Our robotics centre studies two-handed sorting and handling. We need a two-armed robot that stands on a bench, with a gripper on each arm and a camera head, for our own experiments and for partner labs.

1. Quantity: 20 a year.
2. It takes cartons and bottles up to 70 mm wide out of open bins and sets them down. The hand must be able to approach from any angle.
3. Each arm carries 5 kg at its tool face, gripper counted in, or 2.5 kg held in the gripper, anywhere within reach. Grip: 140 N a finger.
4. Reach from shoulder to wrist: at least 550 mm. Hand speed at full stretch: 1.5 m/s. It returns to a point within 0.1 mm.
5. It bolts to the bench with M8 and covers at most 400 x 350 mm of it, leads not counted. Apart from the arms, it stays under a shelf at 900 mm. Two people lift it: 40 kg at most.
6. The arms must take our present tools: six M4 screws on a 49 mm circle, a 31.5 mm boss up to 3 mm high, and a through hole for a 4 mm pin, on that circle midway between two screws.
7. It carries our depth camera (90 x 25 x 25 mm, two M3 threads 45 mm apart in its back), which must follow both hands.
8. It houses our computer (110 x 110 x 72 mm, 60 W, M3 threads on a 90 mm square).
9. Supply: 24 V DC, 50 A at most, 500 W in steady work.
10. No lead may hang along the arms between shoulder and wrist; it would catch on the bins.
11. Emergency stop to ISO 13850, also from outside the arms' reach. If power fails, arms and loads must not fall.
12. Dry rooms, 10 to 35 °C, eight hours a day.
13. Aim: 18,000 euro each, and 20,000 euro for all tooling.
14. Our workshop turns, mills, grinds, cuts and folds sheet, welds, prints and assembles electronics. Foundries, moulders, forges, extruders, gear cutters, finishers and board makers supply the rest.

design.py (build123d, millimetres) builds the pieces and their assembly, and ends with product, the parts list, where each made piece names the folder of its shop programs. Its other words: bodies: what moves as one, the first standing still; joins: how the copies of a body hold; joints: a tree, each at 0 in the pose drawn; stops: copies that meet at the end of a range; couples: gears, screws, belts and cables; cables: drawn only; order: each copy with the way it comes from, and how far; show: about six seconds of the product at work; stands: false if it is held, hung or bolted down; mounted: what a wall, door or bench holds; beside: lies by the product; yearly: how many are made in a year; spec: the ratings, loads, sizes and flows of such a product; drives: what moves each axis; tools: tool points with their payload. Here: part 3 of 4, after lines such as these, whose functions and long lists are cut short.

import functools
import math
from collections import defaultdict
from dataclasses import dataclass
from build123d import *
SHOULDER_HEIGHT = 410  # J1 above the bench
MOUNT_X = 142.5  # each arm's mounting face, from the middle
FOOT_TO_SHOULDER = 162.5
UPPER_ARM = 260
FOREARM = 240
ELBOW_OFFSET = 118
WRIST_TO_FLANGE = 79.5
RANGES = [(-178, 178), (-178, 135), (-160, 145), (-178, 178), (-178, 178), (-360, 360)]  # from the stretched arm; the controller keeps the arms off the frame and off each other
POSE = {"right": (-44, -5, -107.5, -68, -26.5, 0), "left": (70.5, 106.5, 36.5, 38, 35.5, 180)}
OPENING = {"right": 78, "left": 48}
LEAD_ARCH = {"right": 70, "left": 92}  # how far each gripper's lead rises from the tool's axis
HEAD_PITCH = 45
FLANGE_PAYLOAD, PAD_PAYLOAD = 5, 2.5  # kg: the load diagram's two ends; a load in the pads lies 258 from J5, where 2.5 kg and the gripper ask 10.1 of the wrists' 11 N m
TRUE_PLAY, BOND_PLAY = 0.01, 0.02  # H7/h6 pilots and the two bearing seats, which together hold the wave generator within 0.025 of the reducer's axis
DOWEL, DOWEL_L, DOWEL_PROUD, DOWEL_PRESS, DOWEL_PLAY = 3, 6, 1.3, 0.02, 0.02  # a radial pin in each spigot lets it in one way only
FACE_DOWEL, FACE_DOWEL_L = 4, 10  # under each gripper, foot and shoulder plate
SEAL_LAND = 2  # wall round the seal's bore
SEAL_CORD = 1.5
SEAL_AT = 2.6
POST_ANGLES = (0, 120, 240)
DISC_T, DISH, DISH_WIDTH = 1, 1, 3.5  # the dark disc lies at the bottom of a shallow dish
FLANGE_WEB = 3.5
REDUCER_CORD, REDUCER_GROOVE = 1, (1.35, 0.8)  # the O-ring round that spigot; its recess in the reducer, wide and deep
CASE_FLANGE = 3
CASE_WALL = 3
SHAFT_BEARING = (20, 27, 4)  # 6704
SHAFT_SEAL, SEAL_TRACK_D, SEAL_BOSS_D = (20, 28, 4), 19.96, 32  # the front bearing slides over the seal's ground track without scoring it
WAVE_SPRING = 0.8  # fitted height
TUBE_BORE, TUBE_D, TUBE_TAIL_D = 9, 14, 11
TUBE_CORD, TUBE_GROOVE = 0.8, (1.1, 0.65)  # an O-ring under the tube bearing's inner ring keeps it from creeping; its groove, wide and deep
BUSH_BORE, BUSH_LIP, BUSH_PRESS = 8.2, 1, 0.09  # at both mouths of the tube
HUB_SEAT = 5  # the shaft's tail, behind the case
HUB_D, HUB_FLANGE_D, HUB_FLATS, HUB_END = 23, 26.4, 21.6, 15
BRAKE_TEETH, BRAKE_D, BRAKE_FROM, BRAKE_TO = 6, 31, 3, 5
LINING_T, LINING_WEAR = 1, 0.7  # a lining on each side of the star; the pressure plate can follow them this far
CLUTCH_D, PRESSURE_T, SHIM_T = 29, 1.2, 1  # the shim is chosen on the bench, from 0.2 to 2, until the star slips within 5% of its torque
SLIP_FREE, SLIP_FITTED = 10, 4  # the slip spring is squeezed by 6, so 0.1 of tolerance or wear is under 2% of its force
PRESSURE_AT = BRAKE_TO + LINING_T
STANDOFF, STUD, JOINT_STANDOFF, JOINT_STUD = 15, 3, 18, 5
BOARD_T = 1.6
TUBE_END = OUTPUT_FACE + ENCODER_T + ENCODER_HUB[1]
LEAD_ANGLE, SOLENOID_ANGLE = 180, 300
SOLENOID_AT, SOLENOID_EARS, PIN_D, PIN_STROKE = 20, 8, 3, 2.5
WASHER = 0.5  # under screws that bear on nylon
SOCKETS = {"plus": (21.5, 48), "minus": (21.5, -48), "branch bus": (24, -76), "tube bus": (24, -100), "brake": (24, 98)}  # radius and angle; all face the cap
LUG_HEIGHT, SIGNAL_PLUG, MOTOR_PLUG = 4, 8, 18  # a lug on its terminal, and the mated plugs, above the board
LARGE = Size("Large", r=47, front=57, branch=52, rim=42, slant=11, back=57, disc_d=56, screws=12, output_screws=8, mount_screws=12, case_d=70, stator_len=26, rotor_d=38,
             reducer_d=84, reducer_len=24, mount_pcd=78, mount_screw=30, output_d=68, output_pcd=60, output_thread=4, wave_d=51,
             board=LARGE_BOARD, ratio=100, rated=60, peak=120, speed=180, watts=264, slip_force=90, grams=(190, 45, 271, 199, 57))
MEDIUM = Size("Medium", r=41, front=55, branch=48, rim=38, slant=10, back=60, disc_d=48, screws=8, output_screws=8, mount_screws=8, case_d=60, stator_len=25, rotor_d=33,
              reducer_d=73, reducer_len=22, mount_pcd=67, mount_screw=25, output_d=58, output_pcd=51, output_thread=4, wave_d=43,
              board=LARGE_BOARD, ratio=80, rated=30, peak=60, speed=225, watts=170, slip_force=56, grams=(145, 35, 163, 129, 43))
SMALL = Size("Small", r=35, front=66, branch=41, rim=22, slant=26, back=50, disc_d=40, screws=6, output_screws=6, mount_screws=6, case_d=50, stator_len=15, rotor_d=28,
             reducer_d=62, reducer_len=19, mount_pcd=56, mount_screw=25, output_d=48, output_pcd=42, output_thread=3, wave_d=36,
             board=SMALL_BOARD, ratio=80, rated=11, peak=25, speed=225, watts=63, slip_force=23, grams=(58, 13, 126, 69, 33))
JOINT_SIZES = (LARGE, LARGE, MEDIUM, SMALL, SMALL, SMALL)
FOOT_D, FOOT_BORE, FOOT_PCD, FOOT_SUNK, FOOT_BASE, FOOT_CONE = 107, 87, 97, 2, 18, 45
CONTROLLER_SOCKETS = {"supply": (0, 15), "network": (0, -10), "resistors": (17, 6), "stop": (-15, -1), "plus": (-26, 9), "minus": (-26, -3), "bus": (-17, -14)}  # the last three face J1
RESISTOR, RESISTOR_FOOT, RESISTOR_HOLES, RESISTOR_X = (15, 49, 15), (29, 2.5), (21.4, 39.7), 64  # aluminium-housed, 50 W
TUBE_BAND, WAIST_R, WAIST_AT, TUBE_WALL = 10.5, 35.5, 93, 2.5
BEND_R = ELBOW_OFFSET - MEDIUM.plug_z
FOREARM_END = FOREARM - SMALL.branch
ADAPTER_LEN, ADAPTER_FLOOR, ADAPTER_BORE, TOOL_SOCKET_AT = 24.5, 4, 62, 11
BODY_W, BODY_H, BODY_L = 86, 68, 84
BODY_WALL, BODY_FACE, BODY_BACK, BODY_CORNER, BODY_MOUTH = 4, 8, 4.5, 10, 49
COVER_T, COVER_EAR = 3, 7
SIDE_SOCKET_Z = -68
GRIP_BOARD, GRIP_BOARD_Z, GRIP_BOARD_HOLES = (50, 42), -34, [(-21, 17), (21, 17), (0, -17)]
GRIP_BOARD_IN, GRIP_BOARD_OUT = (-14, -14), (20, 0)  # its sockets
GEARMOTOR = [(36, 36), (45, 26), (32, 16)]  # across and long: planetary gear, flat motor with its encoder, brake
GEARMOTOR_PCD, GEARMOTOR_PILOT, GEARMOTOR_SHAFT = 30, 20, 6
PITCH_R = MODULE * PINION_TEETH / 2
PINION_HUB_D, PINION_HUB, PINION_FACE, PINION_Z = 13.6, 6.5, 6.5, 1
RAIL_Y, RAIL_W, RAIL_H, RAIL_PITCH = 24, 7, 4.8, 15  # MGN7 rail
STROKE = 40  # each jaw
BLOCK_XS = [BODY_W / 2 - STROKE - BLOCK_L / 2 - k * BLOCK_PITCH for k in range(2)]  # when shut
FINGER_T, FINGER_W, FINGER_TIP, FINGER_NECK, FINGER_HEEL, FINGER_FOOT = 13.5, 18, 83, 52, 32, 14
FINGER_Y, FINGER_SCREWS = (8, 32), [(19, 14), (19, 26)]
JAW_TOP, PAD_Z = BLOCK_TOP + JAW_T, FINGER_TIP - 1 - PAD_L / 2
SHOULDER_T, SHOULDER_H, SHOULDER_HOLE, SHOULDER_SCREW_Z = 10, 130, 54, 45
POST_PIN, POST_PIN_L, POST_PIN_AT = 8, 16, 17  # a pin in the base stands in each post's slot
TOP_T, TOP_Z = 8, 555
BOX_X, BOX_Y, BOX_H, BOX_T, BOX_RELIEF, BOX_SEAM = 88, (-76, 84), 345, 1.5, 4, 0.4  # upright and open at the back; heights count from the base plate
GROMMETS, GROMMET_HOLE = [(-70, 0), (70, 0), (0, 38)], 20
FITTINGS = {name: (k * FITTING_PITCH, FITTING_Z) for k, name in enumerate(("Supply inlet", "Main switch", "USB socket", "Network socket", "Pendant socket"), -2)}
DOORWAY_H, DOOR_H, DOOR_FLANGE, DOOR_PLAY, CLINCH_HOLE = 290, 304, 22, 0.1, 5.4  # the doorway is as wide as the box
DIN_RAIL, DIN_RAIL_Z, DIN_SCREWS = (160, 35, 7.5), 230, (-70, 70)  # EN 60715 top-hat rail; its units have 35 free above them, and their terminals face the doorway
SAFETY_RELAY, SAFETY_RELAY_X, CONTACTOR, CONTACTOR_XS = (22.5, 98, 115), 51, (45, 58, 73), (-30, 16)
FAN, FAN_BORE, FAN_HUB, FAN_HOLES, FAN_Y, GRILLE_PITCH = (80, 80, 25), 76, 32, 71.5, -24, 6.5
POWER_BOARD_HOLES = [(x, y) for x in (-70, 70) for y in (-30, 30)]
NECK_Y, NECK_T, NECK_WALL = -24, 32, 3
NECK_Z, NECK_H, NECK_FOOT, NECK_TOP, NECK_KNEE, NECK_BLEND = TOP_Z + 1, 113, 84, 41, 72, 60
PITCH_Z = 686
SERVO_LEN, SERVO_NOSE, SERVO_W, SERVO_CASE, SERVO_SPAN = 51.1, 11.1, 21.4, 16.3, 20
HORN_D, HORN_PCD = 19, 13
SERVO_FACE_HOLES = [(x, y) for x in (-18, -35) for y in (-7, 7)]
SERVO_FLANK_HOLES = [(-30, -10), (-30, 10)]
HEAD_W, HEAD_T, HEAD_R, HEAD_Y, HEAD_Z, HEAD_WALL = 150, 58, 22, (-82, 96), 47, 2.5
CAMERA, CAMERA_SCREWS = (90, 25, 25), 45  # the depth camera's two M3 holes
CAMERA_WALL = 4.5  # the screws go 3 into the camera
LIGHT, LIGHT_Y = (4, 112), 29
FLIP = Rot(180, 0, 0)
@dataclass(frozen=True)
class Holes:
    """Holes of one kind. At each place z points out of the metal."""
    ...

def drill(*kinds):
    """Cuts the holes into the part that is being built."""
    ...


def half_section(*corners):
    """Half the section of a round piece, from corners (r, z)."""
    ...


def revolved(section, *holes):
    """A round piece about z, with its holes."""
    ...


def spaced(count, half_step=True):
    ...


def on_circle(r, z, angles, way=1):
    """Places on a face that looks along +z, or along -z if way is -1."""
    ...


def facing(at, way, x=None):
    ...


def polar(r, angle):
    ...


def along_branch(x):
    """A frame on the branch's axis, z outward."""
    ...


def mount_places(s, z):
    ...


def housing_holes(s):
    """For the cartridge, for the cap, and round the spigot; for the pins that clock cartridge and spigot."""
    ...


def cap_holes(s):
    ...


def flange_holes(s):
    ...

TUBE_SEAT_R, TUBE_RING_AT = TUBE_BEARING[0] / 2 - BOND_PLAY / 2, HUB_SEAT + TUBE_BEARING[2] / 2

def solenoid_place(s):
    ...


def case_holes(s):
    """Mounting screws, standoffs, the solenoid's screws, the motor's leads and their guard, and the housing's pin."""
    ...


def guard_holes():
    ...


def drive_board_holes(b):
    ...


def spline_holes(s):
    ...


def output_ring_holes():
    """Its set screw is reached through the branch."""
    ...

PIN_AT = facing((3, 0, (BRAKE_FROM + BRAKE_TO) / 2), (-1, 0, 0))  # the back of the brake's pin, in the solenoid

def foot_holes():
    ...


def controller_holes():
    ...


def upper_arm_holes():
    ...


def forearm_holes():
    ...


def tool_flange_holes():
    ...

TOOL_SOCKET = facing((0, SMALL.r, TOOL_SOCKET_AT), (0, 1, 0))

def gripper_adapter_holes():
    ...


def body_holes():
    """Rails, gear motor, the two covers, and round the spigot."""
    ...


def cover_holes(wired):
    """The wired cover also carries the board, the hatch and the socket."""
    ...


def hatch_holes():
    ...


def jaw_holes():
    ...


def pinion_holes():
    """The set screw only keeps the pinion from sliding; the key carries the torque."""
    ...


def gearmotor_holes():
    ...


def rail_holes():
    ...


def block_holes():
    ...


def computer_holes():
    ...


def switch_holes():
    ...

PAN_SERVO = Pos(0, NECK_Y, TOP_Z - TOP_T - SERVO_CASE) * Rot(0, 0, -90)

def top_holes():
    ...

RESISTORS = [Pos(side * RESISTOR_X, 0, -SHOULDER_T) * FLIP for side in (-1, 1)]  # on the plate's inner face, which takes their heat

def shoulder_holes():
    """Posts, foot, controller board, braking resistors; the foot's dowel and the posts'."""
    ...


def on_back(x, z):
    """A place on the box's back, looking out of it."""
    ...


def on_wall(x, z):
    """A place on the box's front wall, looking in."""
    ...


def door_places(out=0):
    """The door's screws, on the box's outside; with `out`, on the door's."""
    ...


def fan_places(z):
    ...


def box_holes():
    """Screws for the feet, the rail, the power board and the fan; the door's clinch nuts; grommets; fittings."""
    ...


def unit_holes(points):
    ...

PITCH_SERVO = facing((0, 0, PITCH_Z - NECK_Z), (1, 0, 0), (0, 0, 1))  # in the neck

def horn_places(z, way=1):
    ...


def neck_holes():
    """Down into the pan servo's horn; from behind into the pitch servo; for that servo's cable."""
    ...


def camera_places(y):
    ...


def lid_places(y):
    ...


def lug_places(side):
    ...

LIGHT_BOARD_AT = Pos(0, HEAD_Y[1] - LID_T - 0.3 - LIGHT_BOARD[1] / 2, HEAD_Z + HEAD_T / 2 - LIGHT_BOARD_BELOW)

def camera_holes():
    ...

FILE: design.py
def make_camera():
    """The depth camera's metal case; its window is a piece of the same unit."""
    with BuildPart() as camera:
        for inset, depth, mode in ((0, CAMERA[1], Mode.ADD), (2.5, 2, Mode.SUBTRACT)):
            with BuildSketch(Plane.XZ.offset(-HEAD_Y[0])):
                with Locations((0, HEAD_Z)):
                    SlotOverall(CAMERA[0] - 2 * inset, CAMERA[2] - 2 * inset)
            extrude(amount=-depth, mode=mode)
        drill(camera_holes())
    return camera.part


def make_camera_window():
    """With the two infrared lenses, the projector and the colour lens."""
    with BuildPart() as window:
        with BuildSketch(Plane.XZ.offset(-HEAD_Y[0] - 2)):
            with Locations((0, HEAD_Z)):
                SlotOverall(CAMERA[0] - 5, CAMERA[2] - 5)
        extrude(amount=1.8)
        drill(Holes([facing((x, HEAD_Y[0] + 0.2, HEAD_Z), (0, -1, 0)) for x in (-32, -11, 18, 33)], 8, 1, through=False))
    return window.part


def servo_holes():
    return [Holes([Pos(*p, SERVO_CASE) for p in SERVO_FACE_HOLES], 2.5, 6, tap=True, through=False),
            Holes([facing((x, -SERVO_W / 2, z), (0, -1, 0)) for x, z in SERVO_FLANK_HOLES], 2.5, 6, tap=True, through=False)]


def make_servo():
    """z is its output axis."""
    with BuildPart() as servo:
        with Locations((SERVO_NOSE - SERVO_LEN / 2, 0, 0)):
            Box(SERVO_LEN, SERVO_W, 2 * SERVO_CASE)
        fillet(servo.edges().filter_by(Axis.Z), 3)
        Cylinder(3.03, 2 * SERVO_CASE, mode=Mode.SUBTRACT)
        drill(*servo_holes())
    return servo.part


def horn_holes():
    return Holes(horn_places(SERVO_SPAN) + horn_places(-SERVO_SPAN, -1), 2.5, SERVO_SPAN - SERVO_CASE - 0.1, tap=True)


def make_servo_horn():
    """The output shaft, with a horn at each end."""
    r, a, b = HORN_D / 2, SERVO_CASE + 0.1, SERVO_SPAN
    return revolved(half_section((0, -b), (r, -b), (r, -a), (3, -a), (3, a), (r, a), (r, b), (0, b)), horn_holes())


# ================================================================== the pieces, by name
ALU, BRIGHT, BLACK, WHITE = "aluminium 6061-T6", "#c9cbce aluminium", "#1b1b1e paint", "#e9e8e3 paint"
SHEET, SATIN = "aluminium 5052-H32", "#8f9194 paint"


def made(material, finish):
    return {"material": material, "finish": finish}


def bought(name, material, finish, grams, *holes, **more):
    """A bought unit, with the tapped holes that screws go into."""
    threads = [{"male": False, "d": h.d, "pitch": h.pitch, "from": xyz(at), "to": xyz(at * Pos(0, 0, -h.depth))} for h in holes for at in h.places]
    return {"bought": name, "material": material, "finish": finish, "grams": grams, "threads": threads, **more}

def o_ring(bore, cord):
    return {"bought": f"ORING {bore:g}x{cord:g}", "material": "rubber NBR", "finish": "black rubber"}


def thread(male, d, pitch, z0, z1):
    return {"male": male, "d": d, "pitch": pitch, "from": [0, 0, z0], "to": [0, 0, z1]}


def xyz(at):
    return [round(v, 4) for v in at.position]


def way(frame, direction=(0, 0, 1)):
    return [round(v, 6) for v in (frame * Pos(*direction)).position - frame.position]


def joint_pieces(s):
    motor = f"frameless torque motor {s.case_d - 2 * CASE_WALL} x {s.stator_len}, 24 V {s.watts} W 3000 rpm"
    # The stock units with an output bearing are as wide as these barrels, so the gear maker builds the reducers to this envelope and these ratings. They weigh what their steel does.
    reducer = f"strain wave reducer made to order, {s.reducer_d} x {s.reducer_len}, {s.ratio}:1, hat type in a slim crossed-roller bearing, {s.rated} N m rated, {s.peak} peak"
    pieces = {"housing": made("aluminium A356", BLACK), "cap": made(ALU, BRIGHT), "cap disc": made("acrylic", "#141517 plastic"), "output flange": made(ALU, BRIGHT),
              "cable tube": made(ALU, "aluminium"), "motor case": made(ALU, "aluminium"), "adapter plate": made(ALU, "aluminium"), "rotor shaft": made("alloy steel 42CrMo4", "steel"),
              "stator": bought(motor, "electrical steel M270-35A", "copper", s.grams[0]), "rotor": bought(motor, "steel", "blackened steel", s.grams[1]),
              "flexspline": bought(reducer, "steel", "steel", s.grams[2]), "circular spline": bought(reducer, "steel", "steel", s.grams[3], spline_holes(s)),
              "wave generator": bought(reducer, "steel", "steel", s.grams[4]),
              "slip spring": bought(f"crest-to-crest wave spring for a {HUB_D} mm shaft, {SLIP_FREE} free, {s.slip_force} N at {SLIP_FITTED}", "spring steel", "blackened steel", 3),
              "seal": o_ring(2 * (s.r - SEAL_LAND - SEAL_CORD), SEAL_CORD), "reducer seal": o_ring(s.output_d, REDUCER_CORD)}
    return {f"{s.name} {name}": piece for name, piece in pieces.items()}


# Every screw that goes into metal is set with medium thread locker. The reducers' M3 screws take 1.5 N m, which the cast threads bear.
SCREWS = {"Ring screw": "ISO10642 M3x10", "Long reducer screw": "ISO4762 M3x30", "Short reducer screw": "ISO4762 M3x25", "Output screw": "ISO4762 M4x10", "Cap screw M3x10": "ISO4762 M3x10",
          "Cap screw M2.5x6": "ISO4762 M2.5x6", "Cap screw M2.5x8": "ISO4762 M2.5x8", "Cap screw M2.5x10": "ISO4762 M2.5x10", "Cap screw M2x5": "ISO4762 M2x5", "Rail screw": "ISO4762 M2x6",
          "Cap screw M3x8": "ISO4762 M3x8", "Finger screw": "ISO4762 M3x20", "Neck screw": "ISO4762 M2.5x12", "Foot screw": "ISO4762 M5x16", "Shoulder screw": "ISO4762 M6x16",
          "Jaw screw": "ISO4762 M2x6", "Fan screw": "ISO4762 M4x35", "Post screw": "ISO10642 M8x25", "Tray screw": "ISO10642 M3x8", "Pinion screw": "ISO4026 M3x4", "Encoder screw": "ISO4026 M2.5x3", "Lid screw": "TAPPING 2.9x9.5"}
DOWELS = {"Spigot pin": (DOWEL, DOWEL_L), "Face pin": (FACE_DOWEL, FACE_DOWEL_L), "Post pin": (POST_PIN, POST_PIN_L)}
PANEL_THREAD = [thread(True, 22, 1, 0, -10)]
PENDANT_UNIT = "hand-held box with emergency stop (two break contacts) and reset button, on a coiled 3 m lead"
FR4 = made("FR4", "green")
GEAR_MOTOR = "gear motor: flat brushless motor 45 mm, 24 V 50 W 5200 rpm (0.09 N m), with encoder and brake, on a 36 mm planetary gear 35:1, 2.4 N m, keyed shaft"
PIECES = {
    **joint_pieces(LARGE), **joint_pieces(MEDIUM), **joint_pieces(SMALL),
    **{name: {"bought": size, "finish": "stainless steel" if name in ("Ring screw", "Jaw screw") else "blackened steel"} for name, size in SCREWS.items()},
    **{name: {"bought": f"ISO2338 {d}x{length}", "finish": "steel"} for name, (d, length) in DOWELS.items()},
    "Encoder screw": bought("set screw M2.5 x 3 with a nylon tip, which spares the thin tube; 0.05 N m", "steel", "blackened steel", 0.1, threads=[thread(True, 2.5, 0.45, 0, -3)]),
    "Nut M2.5": {"bought": "ISO4032 M2.5", "finish": "zinc steel"}, "Nut M4": {"bought": "ISO4032 M4", "finish": "zinc steel"}, "Clinch nut": {"bought": "CLINCH M4", "finish": "zinc steel"},
    "Washer M2.5": {"bought": "ISO7089 M2.5", "finish": "blackened steel"}, "Washer M3": {"bought": "ISO7089 M3", "finish": "blackened steel"},
    "Brake hub": made("alloy steel 42CrMo4", "blackened steel"), "Brake star": made("spring steel", "steel"), "Pressure plate": made("spring steel", "steel"), "Brake guard": made("PA12", "#222225 plastic"),
    "Brake lining": bought(f"resin-bonded friction ring {HUB_FLANGE_D} x {HUB_D + 0.4} x {LINING_T}, friction 0.35", "phenolic laminate", "#5a4a3a plastic", 0.2),
    "Clutch shim": bought(f"shim ring {HUB_D} x {CLUTCH_D}, from a set in steps of 0.2", "steel", "steel", 1.9),
    "Shaft seal": bought("radial shaft seal %g x %g x %g, single lip without spring" % SHAFT_SEAL, "rubber FKM", "black rubber", 1.5), "Tube ring": o_ring(10.5, TUBE_CORD),
    "Retaining ring": bought(f"spiral retaining ring for a {HUB_D} mm shaft, heavy duty", "spring steel", "blackened steel", 1.2),
    "Large drive board": FR4, "Small drive board": FR4, "Controller board": FR4, "Gripper board": FR4, "Power board": FR4, "Light board": FR4,
    "Shaft bearing inner ring": bought("ball bearing 6704-ZZ 20 x 27 x 4", "bearing steel 100Cr6", "steel", 3), "Shaft bearing outer ring": bought("ball bearing 6704-ZZ 20 x 27 x 4", "bearing steel 100Cr6", "steel", 3),
    "Tube bearing inner ring": bought("ball bearing 6701-2RS 12 x 18 x 4", "bearing steel 100Cr6", "steel", 1.6), "Tube bearing outer ring": bought("ball bearing 6701-2RS 12 x 18 x 4", "bearing steel 100Cr6", "steel", 1.5),
    "Wave spring": bought("wave spring washer for a 27 mm bearing, 1.6 free", "spring steel", "blackened steel", 0.3, flexible=True),
    # Each ring has two multipole tracks on a steel back, and its own sensor on its own side of the board. The tracks' phase difference gives the angle to 18 bits;
    # the field of such poles has died away 2 mm from the ring, and the sensors read differences, so neither ring disturbs the other.
    "Motor encoder ring": bought("magnetic nonius encoder ring 29 mm, 32 and 31 pole pairs, axial, on a steel cup", "steel", "dark grey plastic", 6),
    "Output encoder ring": bought("magnetic nonius encoder ring 29 mm, 32 and 31 pole pairs, axial, on a steel hub", "steel", "dark grey plastic", 9, output_ring_holes()),
    "Tube bush": bought(f"flanged liner for a {TUBE_BORE} mm bore", "PTFE", "white plastic", 0.2),
    "Brake solenoid": bought("spring-return pin solenoid 24 V 2 W, locks without power", "steel", "zinc steel", 4.6),
    "Brake pin": bought("spring-return pin solenoid 24 V 2 W, locks without power", "steel", "steel", 0.4),
    "Lead bush": bought("flanged rubber bush for a 5 mm hole in a 6 mm wall", "silicone", "black rubber", 0.1),
    "Standoff": bought("hexagon standoff M2.5 x 15, male-female", "brass C360", "brass", 1.7, threads=[thread(True, 2.5, 0.45, 0, -STUD), thread(False, 2.5, 0.45, STANDOFF, STANDOFF - 6)]),
    "Joint standoff": bought("hexagon standoff M2.5 x 18, male-female", "brass C360", "brass", 2.4, threads=[thread(True, 2.5, 0.45, 0, -JOINT_STUD), thread(False, 2.5, 0.45, JOINT_STANDOFF, JOINT_STANDOFF - 6)]),
    "Braking resistor": bought("aluminium-housed wirewound resistor 3.3 ohm, 50 W, 500 W for a second", "aluminium 6061-T6", "brass", 30),
    "Thermal switch": bought("bimetal thermal switch, opens at 90 C, 24 V 3 A", "steel", "steel", 2),
    "Foot": made(ALU, BRIGHT), "Upper arm": made(ALU, SATIN), "Forearm": made("aluminium A356", SATIN), "Tool flange": made(ALU, BRIGHT),
    "Gripper adapter": made(ALU, BRIGHT), "Gripper body": made(ALU, "#1b1b1e aluminium"), "Gripper cover": made(ALU, "#2c2d30 aluminium"), "Wired gripper cover": made(ALU, "#2c2d30 aluminium"),
    "Hatch": made("PA12", "#222225 plastic"), "Jaw": made(ALU, "#1b1b1e aluminium"), "Rack": made("steel C45", "blackened steel"), "Pinion": made("steel C45", "blackened steel"), "Finger": made("PA12", "#222225 plastic"), "Pad": made("rubber NBR", "black rubber"),
    "Gear motor": bought(GEAR_MOTOR, "steel", "steel", 315, gearmotor_holes()),
    "Gear motor shaft": bought(GEAR_MOTOR, "steel", "steel", 6),
    "Rail": bought("miniature guide rail MGN7 x 86", "stainless steel 420", "steel", 19), "Slide block": bought("ball slide block MGN7C", "stainless steel 420", "blackened steel", 10, block_holes()),
    "Tool socket": bought("M8 keyed panel socket with plug, 4 poles, 4 A", "brass C360", "black plastic", 6, threads=[thread(True, 8, 1, 0, -4)]),
    "Base plate": made(ALU, "#1b1b1e aluminium"), "Post": made("aluminium 6063-T6", "#1b1b1e aluminium"), "Top plate": made(ALU, WHITE), "Shoulder plate": made(ALU, "#1b1b1e aluminium"),
    "Slot nut": bought("T-slot nut M6 for slot 8, with sprung ball", "steel", "zinc steel", 12, Holes([Pos(0, 0, -0.8)], 6, 9.2)),
    "Shield": made("ABS", "#e9e8e3 plastic"), "Shield bracket": made("aluminium 6063-T6", "aluminium"), "Control box": made(SHEET, WHITE), "Door": made(SHEET, WHITE), "Tray": made(ALU, "aluminium"),
    "Computer": bought("embedded GPU computer 64 GB with fan, 24 V 60 W", "aluminium 6061-T6", "dark grey paint", 870, unit_holes(computer_holes())),
    "Network switch": bought("five-port Ethernet switch 24 V 3 W", "steel", "dark grey paint", 190, unit_holes(switch_holes())),
    "Fan": bought("axial fan 80 x 80 x 25, 24 V 2 W, 60 m3/h", "PBT-GF30", "black plastic", 75),
    "DIN rail": bought("top-hat rail EN 60715, 35 x 7.5 x 160, punched", "steel", "zinc steel", 52),
    "Safety relay": bought("two-channel safety relay 24 V 3 W, monitored reset, two instant and two delayed contacts", "PA6", "#e2c200 plastic", 235),
    "Contactor": bought("contactor with three poles in parallel, 24 V 50 A DC, coil 24 V 4 W with suppressor, mirror contact", "PA6", "dark grey plastic", 290),
    "Stop button": bought("emergency stop button 22 mm, two break contacts, 24 V 3 A", "PC", "#c0281e plastic", 60, threads=PANEL_THREAD),
    "Pendant": bought(PENDANT_UNIT, "PC", "#e2c200 plastic", 170), "Pendant mushroom": bought(PENDANT_UNIT, "PC", "#c0281e plastic", 30),
    "Supply inlet": bought("keyed DC panel inlet 22 mm, 24 V 60 A", "PA6", "black plastic", 40, threads=PANEL_THREAD),
    "Main switch": bought("main switch with circuit breaker, 22 mm, 24 V 50 A", "PA6", "black plastic", 70, threads=PANEL_THREAD),
    "Pendant socket": bought("keyed panel socket 22 mm with plug, 6 poles, 24 V 3 A", "PA6", "black plastic", 20, threads=PANEL_THREAD),
    "USB socket": bought("USB-C panel feed-through 22 mm, for data and display", "PA6", "black plastic", 12, threads=PANEL_THREAD),
    "Network socket": bought("RJ45 panel feed-through 22 mm", "PA6", "black plastic", 14, threads=PANEL_THREAD),
    "Panel nut": bought("lock nut M22 x 1", "PA6", "black plastic", 2, threads=[thread(False, 22, 1, 0, 4)]),
    "Box grommet": bought("rubber grommet for a 20 mm hole", "rubber EPDM", "black rubber", 1.5), "Neck grommet": bought("rubber grommet for a 20 mm hole in 8 mm plate", "rubber EPDM", "black rubber", 2),
    "Neck": made("PA12", WHITE), "Head shell": made("PA12", BLACK), "Head lid": made("PA12", BLACK), "Diffuser": made("acrylic", "#2a6bff plastic"),
    "Camera": bought("stereo depth camera 90 x 25 x 25, USB 5 V 3.5 W", "aluminium 6061-T6", "aluminium", 68, camera_holes()),
    "Camera window": bought("stereo depth camera 90 x 25 x 25, USB 5 V 3.5 W", "acrylic", "#0c0c10 plastic", 4),
    "Servo": bought("serial-bus servo 40 x 51.1 x 21.4, 12 V, 2 N m, 270 degrees a second", "aluminium 6061-T6", "black plastic", 70, *servo_holes()),
    "Servo horn": bought("serial-bus servo 40 x 51.1 x 21.4, 12 V, 2 N m, 270 degrees a second", "aluminium 6061-T6", "aluminium", 8, horn_holes()),
}
PIECES = {name: piece if "bought" in piece else {"folder": name.lower().replace(" ", "_"), **piece} for name, piece in PIECES.items()}


# ================================================================== where each copy stands, and how it gets there
places, bodies = defaultdict(list), {"frame": []}
joins, joints, couples, drives, stops, tools, cables = [], [], [], [], [], [], []


def put(piece, body, *where):
    """Sets copies of a piece on a body, and gives their names."""
    names = [f"{piece}-{len(places[piece]) + k + 1}" for k in range(len(where))]
    places[piece] += where
    bodies.setdefault(body, []).extend(names)
    return names


def step(copies, frame=None, direction=(0, 0, 1), travel=40):
    return {"put": copies, "from": way(frame, direction), "travel": travel} if frame else {"put": copies}


def group(name, steps, frame, direction=(0, 0, 1), travel=40):
    """Built aside, then brought in."""
    return [{"group": name, "steps": steps}, step(["@" + name], frame, direction, travel)]


def screws(piece, body, frame, holes, sunk=None):
    """A screw in each hole; those that point the same way go in together."""
    sunk = sunk if sunk is not None else holes.seat[1] if holes.seat else 0.19 * bool(holes.sink)
    steps = {}
    for at in holes.places:
        place = frame * at * Pos(0, 0, -sunk)
        steps.setdefault(tuple(way(place)), step([], place, travel=float(SCREWS[piece].split("x")[1]) + 3))["put"] += put(piece, body, place)
    return list(steps.values())


def washered(piece, body, frame, holes):
    """Screws that bear on nylon."""
    size, steps = SCREWS[piece].split()[1].split("x")[0], {}
    for at in holes.places:
        steps.setdefault(tuple(way(frame * at)), step([], frame * at, travel=5))["put"] += put(f"Washer {size}", body, frame * at)
    return [*steps.values(), *screws(piece, body, frame, holes, -WASHER)]


def join(how, *pairs):
    joins.extend([a[0], b[0], how] for a, b in pairs)


def pins(piece, body, frame, holes, host, proud):
    """A dowel pin pressed into each hole of the host."""
    length, steps = DOWELS[piece][1], []
    for at in holes.places:
        pin = put(piece, body, frame * at * Pos(0, 0, proud - length))
        join("press", (pin, host))
        steps.append(step(pin, frame * at, travel=length + 2))
    return steps


def bearing(kind, inner_body, outer_body, at):
    return put(f"{kind} bearing inner ring", inner_body, at), put(f"{kind} bearing outer ring", outer_body, at)


def mounted_board(piece, body, at, holes):
    """Steps for the standoffs, and for the board that lies on them with its underside at this place."""
    posts = put("Standoff", body, *[at * Pos(*p, -STANDOFF) for p in holes])
    return [step(posts, at, travel=8)], [step(put(piece, body, at), at, travel=25), *screws("Cap screw M2.5x6", body, at, Holes([Pos(*p, BOARD_T) for p in holes], 2.5, BOARD_T))]


def cable(d, finish, *points):
    """Points are a body, a frame, a place in it and a heading."""
    cables.append({"d": d, "finish": finish, "through": [[body, xyz(frame * Pos(*at)), way(frame, Vector(heading).normalized())] for body, frame, at, heading in points]})


def build_joint(name, s, at, out, link, output, housing_turns, sense):
    """One joint, whose housing stands at `at` on body `link`; its output is turned as `out` and lies on body `output`.
    sense is 1 if a rising angle turns the output about the housing's +z."""
    rotor_body, front, rear = f"{name} rotor", (0, 0, 1), (0, 0, -1)
    fixed = lambda piece, place=Pos(): put(f"{s.name} {piece}", link, at * place)
    spinning = lambda piece: put(f"{s.name} {piece}", rotor_body, at)
    turning = lambda piece, place=Pos(): put(f"{s.name} {piece}", output, out * place)
    tail, width = at * Pos(0, 0, s.end_z) * FLIP, SHAFT_BEARING[2]

    housing, case, stator, plate, flexspline = (fixed(p) for p in ("housing", "motor case", "stator", "adapter plate", "flexspline"))
    cap, disc = fixed("cap"), fixed("cap disc", Pos(0, 0, DISH - s.back))
    shaft, rotor, wave = (spinning(p) for p in ("rotor shaft", "rotor", "wave generator"))
    spline, flange, tube, seal = turning("circular spline"), turning("output flange"), turning("cable tube"), turning("seal", Pos(0, 0, s.front - SEAL_AT))
    shaft_seal, reducer_seal = put("Shaft seal", link, at * Pos(0, 0, s.shaft_seal_z)), fixed("reducer seal", Pos(0, 0, s.reducer_z + REDUCER_GROOVE[1] / 2))
    front_in, front_out = bearing("Shaft", rotor_body, link, at * Pos(0, 0, s.reducer_z))
    rear_in, rear_out = bearing("Shaft", rotor_body, link, at * Pos(0, 0, s.floor_z - width))
    tube_in, tube_out = bearing("Tube", output, rotor_body, tail * Pos(0, 0, HUB_SEAT))
    tube_ring = put("Tube ring", output, tail * Pos(0, 0, TUBE_RING_AT))
    spring = put("Wave spring", link, at * Pos(0, 0, s.floor_z - width - WAVE_SPRING))
    hub, motor_ring, output_ring = put("Brake hub", rotor_body, tail), put("Motor encoder ring", rotor_body, tail), put("Output encoder ring", output, tail)
    star, slip_spring, clip = put("Brake star", f"{name} star", tail * Pos(0, 0, BRAKE_FROM)), put(f"{s.name} slip spring", rotor_body, tail), put("Retaining ring", rotor_body, tail)
    linings = [put("Brake lining", f"{name} star", tail * Pos(0, 0, z)) for z in (BRAKE_FROM - LINING_T, BRAKE_TO)]
    pressure, shim = put("Pressure plate", rotor_body, tail * Pos(0, 0, PRESSURE_AT)), put("Clutch shim", rotor_body, tail)
    pin_at = at * solenoid_place(s) * PIN_AT
    solenoid, pin = put("Brake solenoid", link, at * solenoid_place(s)), put("Brake pin", f"{name} brake", pin_at)
    guard_at = tail * Rot(0, 0, -LEAD_ANGLE)
    bush, guard = put("Lead bush", link, at * case_holes(s)[3].places[0]), put("Brake guard", link, guard_at)
    liners = [put("Tube bush", output, out * mouth) for mouth in (Pos(0, 0, s.output_z + FLANGE_WEB), Pos(0, 0, s.end_z - TUBE_END) * FLIP)]
    board_at = board_frame(s, at)
    board = put(s.board.name, link, board_at)
    standoffs, ties = (put("Joint standoff", link, *[board_at * Pos(*p, z) for p in drive_board_holes(s.board)]) for z in (-JOINT_STANDOFF, BOARD_T))  # the upper three hold the board, and the wires are tied to them
    join("glue", (stator, case), (rotor, shaft), (front_out, plate), (tube_out, hub), (tube, flange), (motor_ring, hub), (disc, cap), *[(lining, star) for lining in linings])  # round seats: retaining compound
    join("press", (front_in, shaft), (rear_in, shaft), (hub, shaft), (wave, shaft), (shaft_seal, plate), *[(liner, tube) for liner in liners])  # the front ring, which locates the shaft, takes compound as well
    join("snap", (clip, hub))

    axis = way(at)
    joints.append({"name": rotor_body, "type": "hinge", "on": link, "moves": rotor_body, "at": xyz(at), "axis": axis})
    joints.append({"name": f"{name} star", "type": "hinge", "on": rotor_body, "moves": f"{name} star", "at": xyz(tail), "axis": axis, "holds_by": slip_spring + pressure + linings[1]})
    joints.append({"name": f"{name} brake", "type": "slide", "on": link, "moves": f"{name} brake", "at": xyz(pin_at), "axis": way(pin_at), "range": [0, PIN_STROKE], "holds_by": solenoid + pin})
    stops.extend({"joint": f"{name} brake", "at": end, "between": pin + solenoid} for end in (0, PIN_STROKE))
    # With the flexspline fixed, the rotor turns once more than the reducer's ratio, the same way as the output.
    couples.append({"follows": rotor_body, "drive": name, "ratio": sense * (s.ratio + 1), "between": wave + (flexspline if housing_turns else spline), "unit": True})
    drives.append({"joint": name, "by": [stator[0], rotor[0]], "rated": s.rated, "peak": s.peak, "speed": s.speed, "brake": True})

    joint_leads(s, board_at, link)

    brake = [step(hub), step(tube_in + tube_out, at, front, 15), *group(f"{name} lined star", [step(star), step(linings[0], at, front, 3), step(linings[1], at, rear, 3)], at, rear, 15),
             *[step(piece, at, rear, 15) for piece in (pressure, slip_spring, shim)], {"put": clip, "in_place": "wound"}, step(motor_ring, at, rear, 10)]
    motor = [step(case), step(bush, at, rear, 10), step(stator, at), step(spring, at),
             *group(f"{name} shaft", [step(shaft), step(rotor, at, rear, 50), step(rear_in + rear_out, at, rear, 20), step(front_in + front_out, at, front, 30)], at, front, 60),
             *group(f"{name} plate", [step(plate), step(shaft_seal, at, front, 6), step(reducer_seal, at, front, 12)], at), step(wave, at, front, 15), *group(f"{name} hub", brake, at, rear, 12),
             step(solenoid + pin, at, rear, 15), *screws("Cap screw M2x5", link, at, case_holes(s)[2], -1.5),
             step(guard, at, rear, 20), *washered("Cap screw M2.5x6", link, guard_at, guard_holes()), step(standoffs, at, rear, 8)]
    cartridge_pin, spigot_pin = housing_holes(s)[3:]
    return [step(housing), *pins("Spigot pin", link, at, cartridge_pin, housing, CASE_FLANGE - 0.5), *pins("Spigot pin", link, at, spigot_pin, housing, DOWEL_PROUD),
            *group(f"{name} motor", motor, at, front, 100), step(flexspline + spline, at, front, 35),
            *screws("Long reducer screw" if s.mount_screw == 30 else "Short reducer screw", link, at, Holes(mount_places(s, s.head_z), 3, 0)),
            *group(f"{name} flange", [step(flange), step(tube, at, rear, 10), step(liners[0], at, front, 8), step(liners[1], at, rear, 8), step(tube_ring, at, rear, 25), step(seal, at, rear, 10)], at, front, 105),
            *screws("Output screw" if s.output_thread == 4 else "Cap screw M3x10", output, out, flange_holes(s)[0]), step(board, at, rear, 50), step(ties[1:], at, rear, 8),
            step(output_ring, at, rear, 45), *screws("Encoder screw", output, tail, output_ring_holes(), output_ring_holes().depth + BOND_PLAY / 2 - 3), step(ties[:1], at, rear, 8),
            *group(f"{name} cap", [step(cap), step(disc, at, rear, 5)], at, rear, 50), *screws("Cap screw M2.5x6", link, at, cap_holes(s))]


# ------------------------------------------------------------------ the arm's harness
# Plus and minus end in ring lugs, M3 and M4, so that they can't change places. Two lugs share a terminal, and the current for the next joints doesn't pass the board.
WIRES = {"plus": ((0.8, 1.4), "#b3261e plastic"), "minus": ((0.8, -1.4), "black plastic"), "bus": ((-1.5, 0), "#d8c53a plastic")}  # its place in a cable tube, and its colour
WIRE_D, BUS_D = {"Large": 2.6, "Medium": 2.6, "Small": 2}, 2  # 2.5 and 1.5 mm2 in PTFE; the CAN pair
TUBE_MOUTH, TIE_Z = TUBE_END + BUSH_LIP - JOINT_STANDOFF, 13.5  # above the board's underside
RISING, FALLING = (0, 0, 1), (0, 0, -1)


def board_frame(s, at):
    """z points to the cap and x to the branch."""
    return at * Pos(0, 0, s.board_z) * FLIP


def arch(a, b, z):
    """Up at a, over, and down at b."""
    return [((*a, z), RISING), (((a[0] + b[0]) / 2, (a[1] + b[1]) / 2, z + math.dist(a, b) / 2), (b[0] - a[0], b[1] - a[1], 0)), ((*b, z), FALLING)]


def joint_leads(s, board_at, link):
    """Motor and brake: round the board's edge to their sockets, where they are plugged once the board is in, so their slack lies on the cap's side. Two ties hold the harness."""
    b, phases, coil = s.board, -LEAD_ANGLE, -SOLENOID_ANGLE
    socket, brake = polar(b.socket_r, phases), polar(*SOCKETS["brake"])
    on_board = lambda *points: [(link, board_at, *p) for p in points]
    cable(1.7, "#d07a1e plastic", *on_board(((*polar(b.lead_r, phases), s.board_z - s.stator_z + s.stator_len), RISING), ((*polar(b.lead_r, phases), -JOINT_STANDOFF), RISING),
                                             ((*polar(b.r + 1.8, phases), BOARD_T), RISING), *arch(polar(b.r + 1.8, phases - 22), socket, BOARD_T + MOTOR_PLUG), ((*socket, BOARD_T), FALLING)))  # three wires side by side
    cable(1.2, "#2a4fa0 plastic", *on_board(((*polar(SOLENOID_AT + 4, coil), 7 - JOINT_STANDOFF), (*polar(1, coil), 0)), ((*polar(b.r + 1.6, coil + 8), 0), (*polar(0.4, coil + 90), 1)),
                                             *arch(polar(b.r + 1.6, coil + 20), brake, BOARD_T + SIGNAL_PLUG), ((*brake, BOARD_T), FALLING)))
    bus_post = Vector(*polar(b.hole_r, -POST_ANGLES[1]))
    for a, c in ((Vector(b.hole_r, -2.7), Vector(b.hole_r, 2.7)), (bus_post, Vector(*polar(*SOCKETS["tube bus"])))):
        along = (c - a).normalized()
        across = Vector(-along.Y, along.X)
        loop = [(a - 3.2 * along, -across), (a - 3.2 * across, along), (c - 3.2 * across, along), (c + 3.2 * along, across), (c + 3.2 * across, -along), (a + 3.2 * across, -along)]
        cable(1, "white plastic", *on_board(*[((p.X, p.Y, TIE_Z), heading) for p, heading in loop + loop[:1]]))


def tube_way(s, at, link, output, wire):
    """From the drive board past a tie post, over and down through the cable tube, and out of the output flange."""
    frame, lane = board_frame(s, at), WIRES[wire][0]
    if wire == "bus":
        socket = polar(*SOCKETS["tube bus"])
        points = [((*socket, BOARD_T), RISING), *arch(socket, lane, TIE_Z)]
    else:
        terminal, tied, lug = polar(*SOCKETS[wire]), (s.board.hole_r - 0.5, math.copysign(4, lane[1])), BOARD_T + LUG_HEIGHT
        heading = (Vector(*tied) - Vector(*terminal)).normalized()
        bend = Vector(*tied, lug) - (TIE_Z - lug) * heading
        points = [((*terminal, lug), heading), (tuple(bend), heading), *arch(tied, lane, TIE_Z)]
    return [(link, frame, *p) for p in (*points, ((*lane, TUBE_MOUTH - 5), FALLING))] + [(output, frame, (*lane, s.board_z - s.output_z - FLANGE_WEB - BUSH_LIP), FALLING)]


def branch_way(s, at, link, wire):
    """In through the branch, and over the drive board's edge."""
    lug, inward = BOARD_T + LUG_HEIGHT + 1.5, (-1, 0, 0)
    drop = lug - s.board_z  # from the branch's axis
    if wire == "bus":
        x, y = polar(*SOCKETS["branch bus"])
        points = [((s.r - 3, -2, lug - drop / 5), (-1, -0.1, 0.6 + drop / 30)), ((x + 18, y + 11, 17), (-0.8, -0.8, 0.3)), ((x + 5, y + 1.5, 17), (-1, -0.4, -0.5)), ((x, y, BOARD_T + SIGNAL_PLUG), FALLING), ((x, y, BOARD_T), FALLING)]
    else:
        x, y = polar(*SOCKETS[wire])
        points = [((s.r - 2, 0.6 * y, lug - 0.4 * drop), (-1, y / 32, drop / 25)), ((x + 6, y, lug), inward), ((x, y, lug), inward)]
    return [(link, board_frame(s, at), *p) for p in points]


def backward(points):
    return [(body, frame, at, tuple(-v for v in heading)) for body, frame, at, heading in points[::-1]]


def build_gripper(side, tool, hand):
    """The adapter on the tool face, and the gripper in it."""
    at, shift = tool * Pos(0, 0, ADAPTER_LEN + BODY_L), OPENING[side] / 2
    motor_at, name = at * Pos(0, 0, -BODY_FACE), f"{side} grip"
    turn = Rot(0, 0, -math.degrees(shift / PITCH_R))
    pinion_at = at * turn * Pos(0, 0, PINION_Z)
    adapter, body, motor = put("Gripper adapter", hand, tool), put("Gripper body", hand, at), put("Gear motor", hand, motor_at)
    shaft, pinion = put("Gear motor shaft", f"{side} pinion", motor_at * turn), put("Pinion", f"{side} pinion", pinion_at)
    drive = [step(motor + shaft), step(pinion, at, travel=20), *screws("Pinion screw", f"{side} pinion", pinion_at, pinion_holes(), PINION_HUB_D / 2 - GEARMOTOR_SHAFT / 2 - 4)]
    steps = [step(body), *pins("Spigot pin", hand, at, body_holes()[-1], body, DOWEL_PROUD), *group(f"{side} gear motor", drive, at, (0, 0, -1), 110), *screws("Cap screw M3x10", hand, at, body_holes()[1])]
    full = math.degrees(STROKE / PITCH_R)
    joints.append({"name": name, "type": "hinge", "on": hand, "moves": f"{side} pinion", "at": xyz(at), "axis": way(at, (0, 0, -1)), "range": [-full * shift / STROKE, full * (1 - shift / STROKE)]})
    drives.append({"joint": name, "by": [motor[0], shaft[0]], "rated": 2.4, "peak": 3.6, "speed": 720, "brake": True})
    blocks, pads = [], []
    for jaw_body, half in ((f"{side} jaw A", at), (f"{side} jaw B", at * Rot(0, 0, 180))):
        slid = half * Pos(shift, 0, 0)
        rail, jaw, rack, finger = put("Rail", hand, half * Pos(0, RAIL_Y, 0)), *(put(p, jaw_body, slid) for p in ("Jaw", "Rack", "Finger"))
        block = put("Slide block", jaw_body, *[slid * Pos(x, RAIL_Y, 0) for x in BLOCK_XS])
        pad = put("Pad", jaw_body, slid * facing((0, 0, PAD_Z), (1, 0, 0), (0, 1, 0)))
        join("glue", (pad, finger))
        steps += [step(rail, at, travel=15), *screws("Rail screw", hand, half * Pos(0, RAIL_Y, 0), rail_holes()), step(block, half, (1, 0, 0), 90),
                  *group(jaw_body, [step(jaw), step(rack, at, (0, 0, -1), 10), *screws("Cap screw M2.5x10", jaw_body, slid, jaw_holes()[1])], at, travel=15),
                  *screws("Jaw screw", jaw_body, slid, jaw_holes()[0])]
        pads.append((pad, finger, slid, jaw_body))
        blocks.append(block)
        joints.append({"name": jaw_body, "type": "slide", "on": hand, "moves": jaw_body, "at": xyz(slid * Pos(sum(BLOCK_XS) / 2, RAIL_Y, RAIL_H)), "axis": way(half, (1, 0, 0)), "range": [-shift, STROKE - shift]})
        couples.append({"follows": jaw_body, "drive": name, "ratio": math.radians(PITCH_R), "between": [rack[0], pinion[0]]})
    for pad, finger, slid, jaw_body in pads:
        steps += [*group(f"{jaw_body} finger", [step(finger), step(pad, slid, (-1, 0, 0), 5)], at, travel=15),
                  *washered("Finger screw", jaw_body, slid, Holes([Pos(x, y, JAW_TOP + FINGER_FOOT) for x, y in FINGER_SCREWS], 3, 0))]
    plain_at, wired_at = at * facing((BODY_W / 2, 0, 0), (1, 0, 0), (0, 1, 0)), at * facing((-BODY_W / 2, 0, 0), (-1, 0, 0), (0, -1, 0))
    plain, wired = put("Gripper cover", hand, plain_at), put("Wired gripper cover", hand, wired_at)
    board_at = wired_at * Pos(0, GRIP_BOARD_Z, -STANDOFF) * Rot(0, 180, 0)
    standoffs, board = mounted_board("Gripper board", hand, board_at, GRIP_BOARD_HOLES)
    side_socket = put("Tool socket", hand, wired_at * Pos(0, SIDE_SOCKET_Z, COVER_T))
    steps += [step(plain, plain_at, travel=10), *screws("Cap screw M2.5x10", hand, plain_at, cover_holes(False)[0]),
              *group(f"{side} wired cover", [step(wired), step(side_socket, wired_at, travel=10), *standoffs, *board], wired_at, travel=25), *screws("Cap screw M2.5x10", hand, wired_at, cover_holes(True)[0]),
              step(put("Hatch", hand, wired_at), wired_at, travel=10), *screws("Cap screw M2.5x6", hand, wired_at, hatch_holes())]
    for (pad, *_, jaw_body), (other, *_), block, cover in zip(pads, pads[::-1], blocks, (plain, wired)):
        stops.extend([{"joint": jaw_body, "at": -shift, "between": [pad[0], other[0]]}, {"joint": jaw_body, "at": STROKE - shift, "between": [block[0], cover[0]]}])

    top, here = BODY_H / 2 + 3, lambda p, heading: (hand, at, p, heading)
    coil = [here(p, h) for k in range(3) for p, h in (((-72 + 7 * k, top + 21 - 6 * k, -66), (0, -0.1, 1)), ((-8, top + 19 - 5.5 * k, -17 - 3.5 * k), (1, 0, 0)),
                                                     ((62 - 5 * k, top + 17 - 5.5 * k, -48), (0, 0, -1)), ((4, top + 16 - 5.5 * k, -84 + 4.5 * k), (-1, 0, 0)))]
    socket_z, crown = TOOL_SOCKET_AT - ADAPTER_LEN - BODY_L, LEAD_ARCH[side]
    tape = [here((-40, crown - 1, socket_z), (-1, -0.15, 0)), here((-56, crown - 6, socket_z + 3), (-1, -0.5, 0.5))]
    cable(5, "black rubber", here((0, SMALL.r + 4, socket_z), (0, 1, 0)), here((0, SMALL.r + 14, socket_z), (0, 1, 0)), here((-26, crown, socket_z), (-1, 0, 0)), *tape, *coil,
          here((-78, 30, -77), (-1, -0.4, 0)), here((-96, 12, -72), (0, -1, 0.2)), here((-72, 0, SIDE_SOCKET_Z), (1, 0, 0)), here((-BODY_W / 2 - 1, 0, SIDE_SOCKET_Z), (1, 0, 0)))  # the gripper's lead, coiled on top
    if side == "left":
        cable(7, "#b3261e plastic", *tape)
    cable(10, "steel", here((-20, top + 8, -24), (1, 0, 0)), here((6, top + 8, -24), (1, 0, 0)))
    x, y = BODY_W / 2 + COVER_T + 1.2, BODY_H / 2 + 1.2
    strap = [((0, -y), (1, 0)), ((x - 2, -y), (1, 0)), ((x, 2 - y), (0, 1)), ((x, y), (0, 1)), ((28, top + 22), (-1, 0.3)), ((-34, top + 24), (-1, -0.3)), ((-x, y), (0, -1)), ((-x, 2 - y), (0, -1)), ((2 - x, -y), (1, 0))]
    cable(1.5, "white plastic", *[here((*p, -28.5), (*heading, 0)) for p, heading in strap + strap[:1]])
    cable(1.5, "white plastic", here((-34, top + 24, -28.5), (0.1, 1, 0)), here((-32, top + 39, -27), (0.1, 1, 0.2)))  # the tie's tail
    cable(3, "black plastic", (hand, wired_at, (0, SIDE_SOCKET_Z, 2), (0, 0, -1)), (hand, wired_at, (0, SIDE_SOCKET_Z, -10), (0, 0, -1)), (hand, board_at, (*GRIP_BOARD_IN, BOARD_T + 2.5), (0, 1, 0)))  # supply and bus
    cable(3, "#d07a1e plastic", (hand, board_at, (*GRIP_BOARD_OUT, BOARD_T + 2.5), (0, -1, 0)), (hand, at, (-23.5, -20, -58), (0, 0, -1)),
          (hand, motor_at, (-GEARMOTOR[2][0] / 2, 0, -GEARMOTOR[0][1] - GEARMOTOR[1][1] - 5), (0.6, 1, 0)))  # phases, encoder and brake

    return [step(adapter, tool, travel=15), *screws("Output screw", hand, tool, gripper_adapter_holes()[0]), step(put("Tool socket", hand, tool * TOOL_SOCKET), tool * TOOL_SOCKET, travel=10),
            *group(f"{side} gripper", steps, tool, travel=20), *screws("Ring screw", hand, tool, gripper_adapter_holes()[1])]


def plug(s, next_size):
    """The next joint, as it stands in an output flange."""
    return facing((0, 0, s.plug_z + next_size.branch), (1, 0, 0), (0, 0, -1))

def build_arm(side, sign):
    q, link = POSE[side], ["frame"] + [f"{side} link {k}" for k in range(1, 7)]
    mount = facing((sign * MOUNT_X, 0, SHOULDER_HEIGHT), (sign, 0, 0), (0, 1, 0))
    spin = lambda angle: Rot(0, 0, angle)

    # J1 and J2 turn their own housings; from J3 on the housing stays and the output turns.
    out1 = mount * Pos(0, 0, FOOT_TO_SHOULDER) * spin(180) * FLIP
    at1 = out1 * spin(-q[0])
    out2 = at1 * plug(LARGE, LARGE).inverse()
    at2 = out2 * spin(180 - q[1])
    at3 = at2 * Pos(UPPER_ARM, 0, 0) * spin(180)
    out3 = at3 * spin(180 - q[2])
    at4 = out3 * Pos(FOREARM, 0, ELBOW_OFFSET) * Rot(0, 180, 0)
    out4 = at4 * spin(180 + q[3])
    at5 = out4 * plug(SMALL, SMALL)
    out5 = at5 * spin(180 + q[4])
    at6 = out5 * plug(SMALL, SMALL)
    out6 = at6 * spin(180 + q[5])
    ats, outs = (at1, at2, at3, at4, at5, at6), (out1, out2, out3, out4, out5, out6)
    housed, driven = [link[k] for k in (1, 2, 2, 3, 4, 5)], [link[k] for k in (0, 1, 3, 4, 5, 6)]
    built = []
    for k, s in enumerate(JOINT_SIZES):
        name = f"{side} J{k + 1}"
        joints.append({"name": name, "type": "hinge", "on": link[k], "moves": link[k + 1], "at": xyz(ats[k]), "axis": way(ats[k], (0, 0, -1 if k < 3 else 1)), "range": [end - q[k] for end in RANGES[k]]})
        built.append(build_joint(name, s, ats[k], outs[k], housed[k], driven[k], housing_turns=k < 2, sense=-1 if k == 2 else 1))
    ring = lambda k: screws("Ring screw", driven[k], outs[k], flange_holes(JOINT_SIZES[k])[1])

    tube_at, forearm_at, tool = at2 * along_branch(LARGE.branch), out3 * Pos(0, 0, MEDIUM.plug_z), out6 * Pos(0, 0, WRIST_TO_FLANGE)
    controller_at = mount * Pos(0, 0, STANDOFF - FOOT_SUNK + BOARD_T) * Rot(0, 180, 0)
    plate, foot, forearm, flange = put("Shoulder plate", "frame", mount), put("Foot", "frame", mount), put("Forearm", link[3], forearm_at), put("Tool flange", link[6], tool)
    resistors = put("Braking resistor", "frame", *[mount * at for at in RESISTORS])
    switches = put("Thermal switch", "frame", *[mount * at * Pos(0, 0, RESISTOR[2]) for at in RESISTORS])
    joins.extend([switch, resistor, "glue"] for switch, resistor in zip(switches, resistors))  # heat-conducting epoxy
    standoffs = put("Standoff", "frame", *[mount * Pos(*p, -FOOT_SUNK) for p in controller_holes()])
    shoulder = [step(plate), *pins("Face pin", "frame", mount, shoulder_holes()[4], plate, FACE_DOWEL_L / 2), step(standoffs, mount, travel=8), step(put("Controller board", "frame", controller_at), mount, travel=10),
                *screws("Cap screw M2.5x6", "frame", controller_at, Holes([Pos(*p) * FLIP for p in controller_holes()], 2.5, 0)),
                step(foot, mount, travel=25), *screws("Foot screw", "frame", mount, Holes(on_circle(FOOT_PCD / 2, -SHOULDER_T, spaced(6), -1), 5, 0)), *pins("Spigot pin", "frame", mount, foot_holes()[3], foot, DOWEL_PROUD),
                step(resistors, mount, (0, 0, -1), 10), step(switches, mount, (0, 0, -1), 5),
                *screws("Cap screw M3x8", "frame", mount, shoulder_holes()[3], -RESISTOR_FOOT[1])]
    steps = [*group(f"{side} shoulder", shoulder, mount, travel=30), *screws("Shoulder screw", "frame", mount, shoulder_holes()[0]),
             *group(f"{side} joint 1", built[0], mount, travel=20), *ring(0), *group(f"{side} joint 2", built[1], at1, (1, 0, 0), 20), *ring(1),
             step(put("Upper arm", link[2], tube_at), tube_at, travel=20), *screws("Ring screw", link[2], tube_at, upper_arm_holes()[0]),
             *group(f"{side} joint 3", built[2], tube_at, travel=20), *screws("Ring screw", link[2], tube_at, upper_arm_holes()[1]),
             *group(f"{side} forearm", [step(forearm), *pins("Spigot pin", link[3], forearm_at, forearm_holes()[2], forearm, DOWEL_PROUD)], out3, travel=20), *ring(2),
             *group(f"{side} joint 4", built[3], out3, (1, 0, 0), 20), *screws("Ring screw", link[3], forearm_at, forearm_holes()[1]),
             *group(f"{side} joint 5", built[4], out4, travel=20), *ring(3), *group(f"{side} joint 6", built[5], out5, travel=20), *ring(4),
             *group(f"{side} tool flange", [step(flange), *pins("Face pin", link[6], tool, tool_flange_holes()[2], flange, ADAPTER_FLOOR),
                                           *pins("Spigot pin", link[6], tool, tool_flange_holes()[3], flange, DOWEL_PROUD)], tool, travel=20), *ring(5), *build_gripper(side, tool, link[6])]
    tools.append({"on": flange[0], "at": xyz(tool), "payload_kg": FLANGE_PAYLOAD})

    for wire, ((x, y), colour) in WIRES.items():
        tube = [tube_way(s, ats[k], housed[k], driven[k], wire) for k, s in enumerate(JOINT_SIZES)]
        branch = [branch_way(s, ats[k], housed[k], wire) for k, s in enumerate(JOINT_SIZES)]
        u, v = CONTROLLER_SOCKETS[wire]
        end = [((u, v, -SIGNAL_PLUG), RISING), ((u, v, 0), RISING)] if wire == "bus" else [((u + 24, v, -22), RISING), ((u + 8, v, -LUG_HEIGHT), (-1, 0, 0)), ((u, v, -LUG_HEIGHT), (-1, 0, 0))]
        crank = [(link[3], forearm_at, p, h) for p, h in (((BEND_R, 2 * y, BEND_R + 2 * x), (1, 0, 0)), ((FOREARM_END - 30, 2 * y, BEND_R + 2 * x), (1, 0, 0)))]
        outlet = [((x, y, -4), RISING), ((y, 15, TOOL_SOCKET_AT + x), (0, 1, 0)), ((y, SMALL.r - 2, TOOL_SOCKET_AT + x), (0, 1, 0))]
        hops = [(LARGE, tube[0] + [("frame", controller_at, *p) for p in end]), (LARGE, tube[1] + branch[0]),
                (MEDIUM, backward(branch[1]) + [(link[2], tube_at, (2 * x, -2 * y, WAIST_AT - 10), RISING)] + branch[2]),
                (SMALL, tube[2] + crank + branch[3]), (SMALL, tube[3] + branch[4]), (SMALL, tube[4] + branch[5]), (SMALL, tube[5] + [(link[6], tool, *p) for p in outlet])]
        for s, points in hops:
            cable(BUS_D if wire == "bus" else WIRE_D[s.name], colour, *points)
    u, v = CONTROLLER_SOCKETS["resistors"]
    for x in (-RESISTOR_X, RESISTOR_X):  # the two braking resistors lie in parallel
        for end, wire in ((1, "plus"), (-1, "minus")):
            z, tag = -SHOULDER_T - RESISTOR[2] / 2, RESISTOR[1] / 2 + 10
            cable(2, WIRES[wire][1], *[("frame", controller_at, (u, v + 2.5 * end, h), RISING) for h in (BOARD_T, 24)],
                  ("frame", mount, (0.7 * x, end * (tag + 16), z - 8), (x, 0, 0)), ("frame", mount, (x, end * tag, z), (0, -end, 0)))
    return steps, controller_at


def build_head():
    neck_at, head_at = Pos(0, NECK_Y, NECK_Z), Pos(0, NECK_Y, PITCH_Z) * Rot(HEAD_PITCH, 0, 0)
    pan, pan_horn = put("Servo", "frame", PAN_SERVO), put("Servo horn", "neck", PAN_SERVO)
    pitch, pitch_horn = put("Servo", "neck", neck_at * PITCH_SERVO), put("Servo horn", "head", head_at * facing((0, 0, 0), (1, 0, 0), (0, 0, 1)))
    shell, diffuser = put("Head shell", "head", head_at), put("Diffuser", "head", head_at * Pos(0, LIGHT_Y, HEAD_Z + HEAD_T / 2 - HEAD_WALL))
    join("glue", (diffuser, shell))
    joints.extend([{"name": "head pan", "type": "hinge", "on": "frame", "moves": "neck", "at": xyz(neck_at), "axis": [0, 0, 1], "range": [-80, 80]},
                   {"name": "head pitch", "type": "hinge", "on": "neck", "moves": "head", "at": xyz(head_at), "axis": [1, 0, 0], "range": [-60 - HEAD_PITCH, 60 - HEAD_PITCH]}])
    drives.extend({"joint": name, "by": [case[0], horn[0]], "rated": 2, "peak": 3, "speed": 270} for name, case, horn in (("head pan", pan, pan_horn), ("head pitch", pitch, pitch_horn)))
    head = [step(shell), step(diffuser, head_at, travel=6), step(put("Camera", "head", head_at) + put("Camera window", "head", head_at), head_at, (0, -1, 0), 30),
            *washered("Cap screw M3x8", "head", head_at, Holes(camera_places(HEAD_Y[0] + CAMERA[1] + CAMERA_WALL), 3, 0)),
            step(put("Light board", "head", head_at * LIGHT_BOARD_AT), head_at, (0, 1, 0), 140), step(put("Head lid", "head", head_at), head_at, (0, 1, 0), 10),
            *screws("Lid screw", "head", head_at, Holes(lid_places(HEAD_Y[1]), 3, 0))]
    under = [step(pan + pan_horn, Pos(), (0, 0, -1), 15), *screws("Cap screw M2.5x10", "frame", Pos(0, 0, TOP_Z - TOP_T), top_holes()[1])]
    above = [step(put("Neck", "neck", neck_at), neck_at, travel=15), *washered("Neck screw", "neck", neck_at, neck_holes()[0]), step(pitch + pitch_horn, neck_at),
             *washered("Cap screw M2.5x10", "neck", neck_at, neck_holes()[1]), *group("head", head, head_at), *washered("Cap screw M2.5x8", "head", head_at, Holes(lug_places(-1) + lug_places(1), 2.5, 0))]
    return under, above, neck_at, head_at


def fitting(piece, at, panel):
    """Through its panel, with a nut behind."""
    return [step(put(piece, "frame", at), at, travel=45), step(put("Panel nut", "frame", at * Pos(0, 0, -panel - 4)), at, (0, 0, -1), 45)]


def build_control_box(floor, power_at):
    """All that is in it goes in through the doorway."""
    (_, rail_screws, board_screws, fan_screws, *_), behind = box_holes(), (0, 1, 0)
    box, rail = put("Control box", "frame", floor), put("DIN rail", "frame", floor * on_wall(0, DIN_RAIL_Z))
    units = put("Safety relay", "frame", floor * on_wall(SAFETY_RELAY_X, DIN_RAIL_Z)) + put("Contactor", "frame", *[floor * on_wall(x, DIN_RAIL_Z) for x in CONTACTOR_XS])
    joins.extend([unit, rail[0], "snap"] for unit in units)
    steps = [step(box)]
    for at in door_places():
        nut = put("Clinch nut", "frame", floor * at * Pos(0, 0, -BOX_T) * FLIP)
        join("press", (nut, box))
        steps.append(step(nut, floor * at * FLIP, travel=5))
    fan_at, corners = floor * Pos(0, FAN_Y, BOX_H - BOX_T - FAN[2]), [power_at * Pos(*p) for p in POWER_BOARD_HOLES]
    return [*steps, *[s for piece, p in FITTINGS.items() for s in fitting(piece, floor * on_back(*p), BOX_T)],
            {"put": put("Fan", "frame", fan_at), "path": [[0, 0, DOORWAY_H - BOX_H], [0, BOX_Y[1] - BOX_Y[0], 0]]},
            step(put("Nut M4", "frame", *[fan_at * at * FLIP for at in fan_places(0)]), floor, (0, 0, -1), 10), *screws("Fan screw", "frame", floor, fan_screws),
            step(put("Joint standoff", "frame", *[at * FLIP for at in corners]), floor, behind, 10), *screws("Cap screw M2.5x6", "frame", floor, board_screws),
            step(put("Power board", "frame", power_at), floor, behind, 160), step(put("Nut M2.5", "frame", *[at * Pos(0, 0, BOARD_T) for at in corners]), floor, behind, 10),
            step(rail, floor, behind, 160), step(put("Nut M4", "frame", *[floor * on_wall(x, DIN_RAIL_Z) * Pos(0, 0, 1) for x in DIN_SCREWS]), floor, behind, 10),
            *screws("Output screw", "frame", floor, rail_screws), step(units, floor, behind, 160),
            step(put("Box grommet", "frame", *[floor * Pos(*p, BOX_H) for p in GROMMETS]), floor, travel=10)]
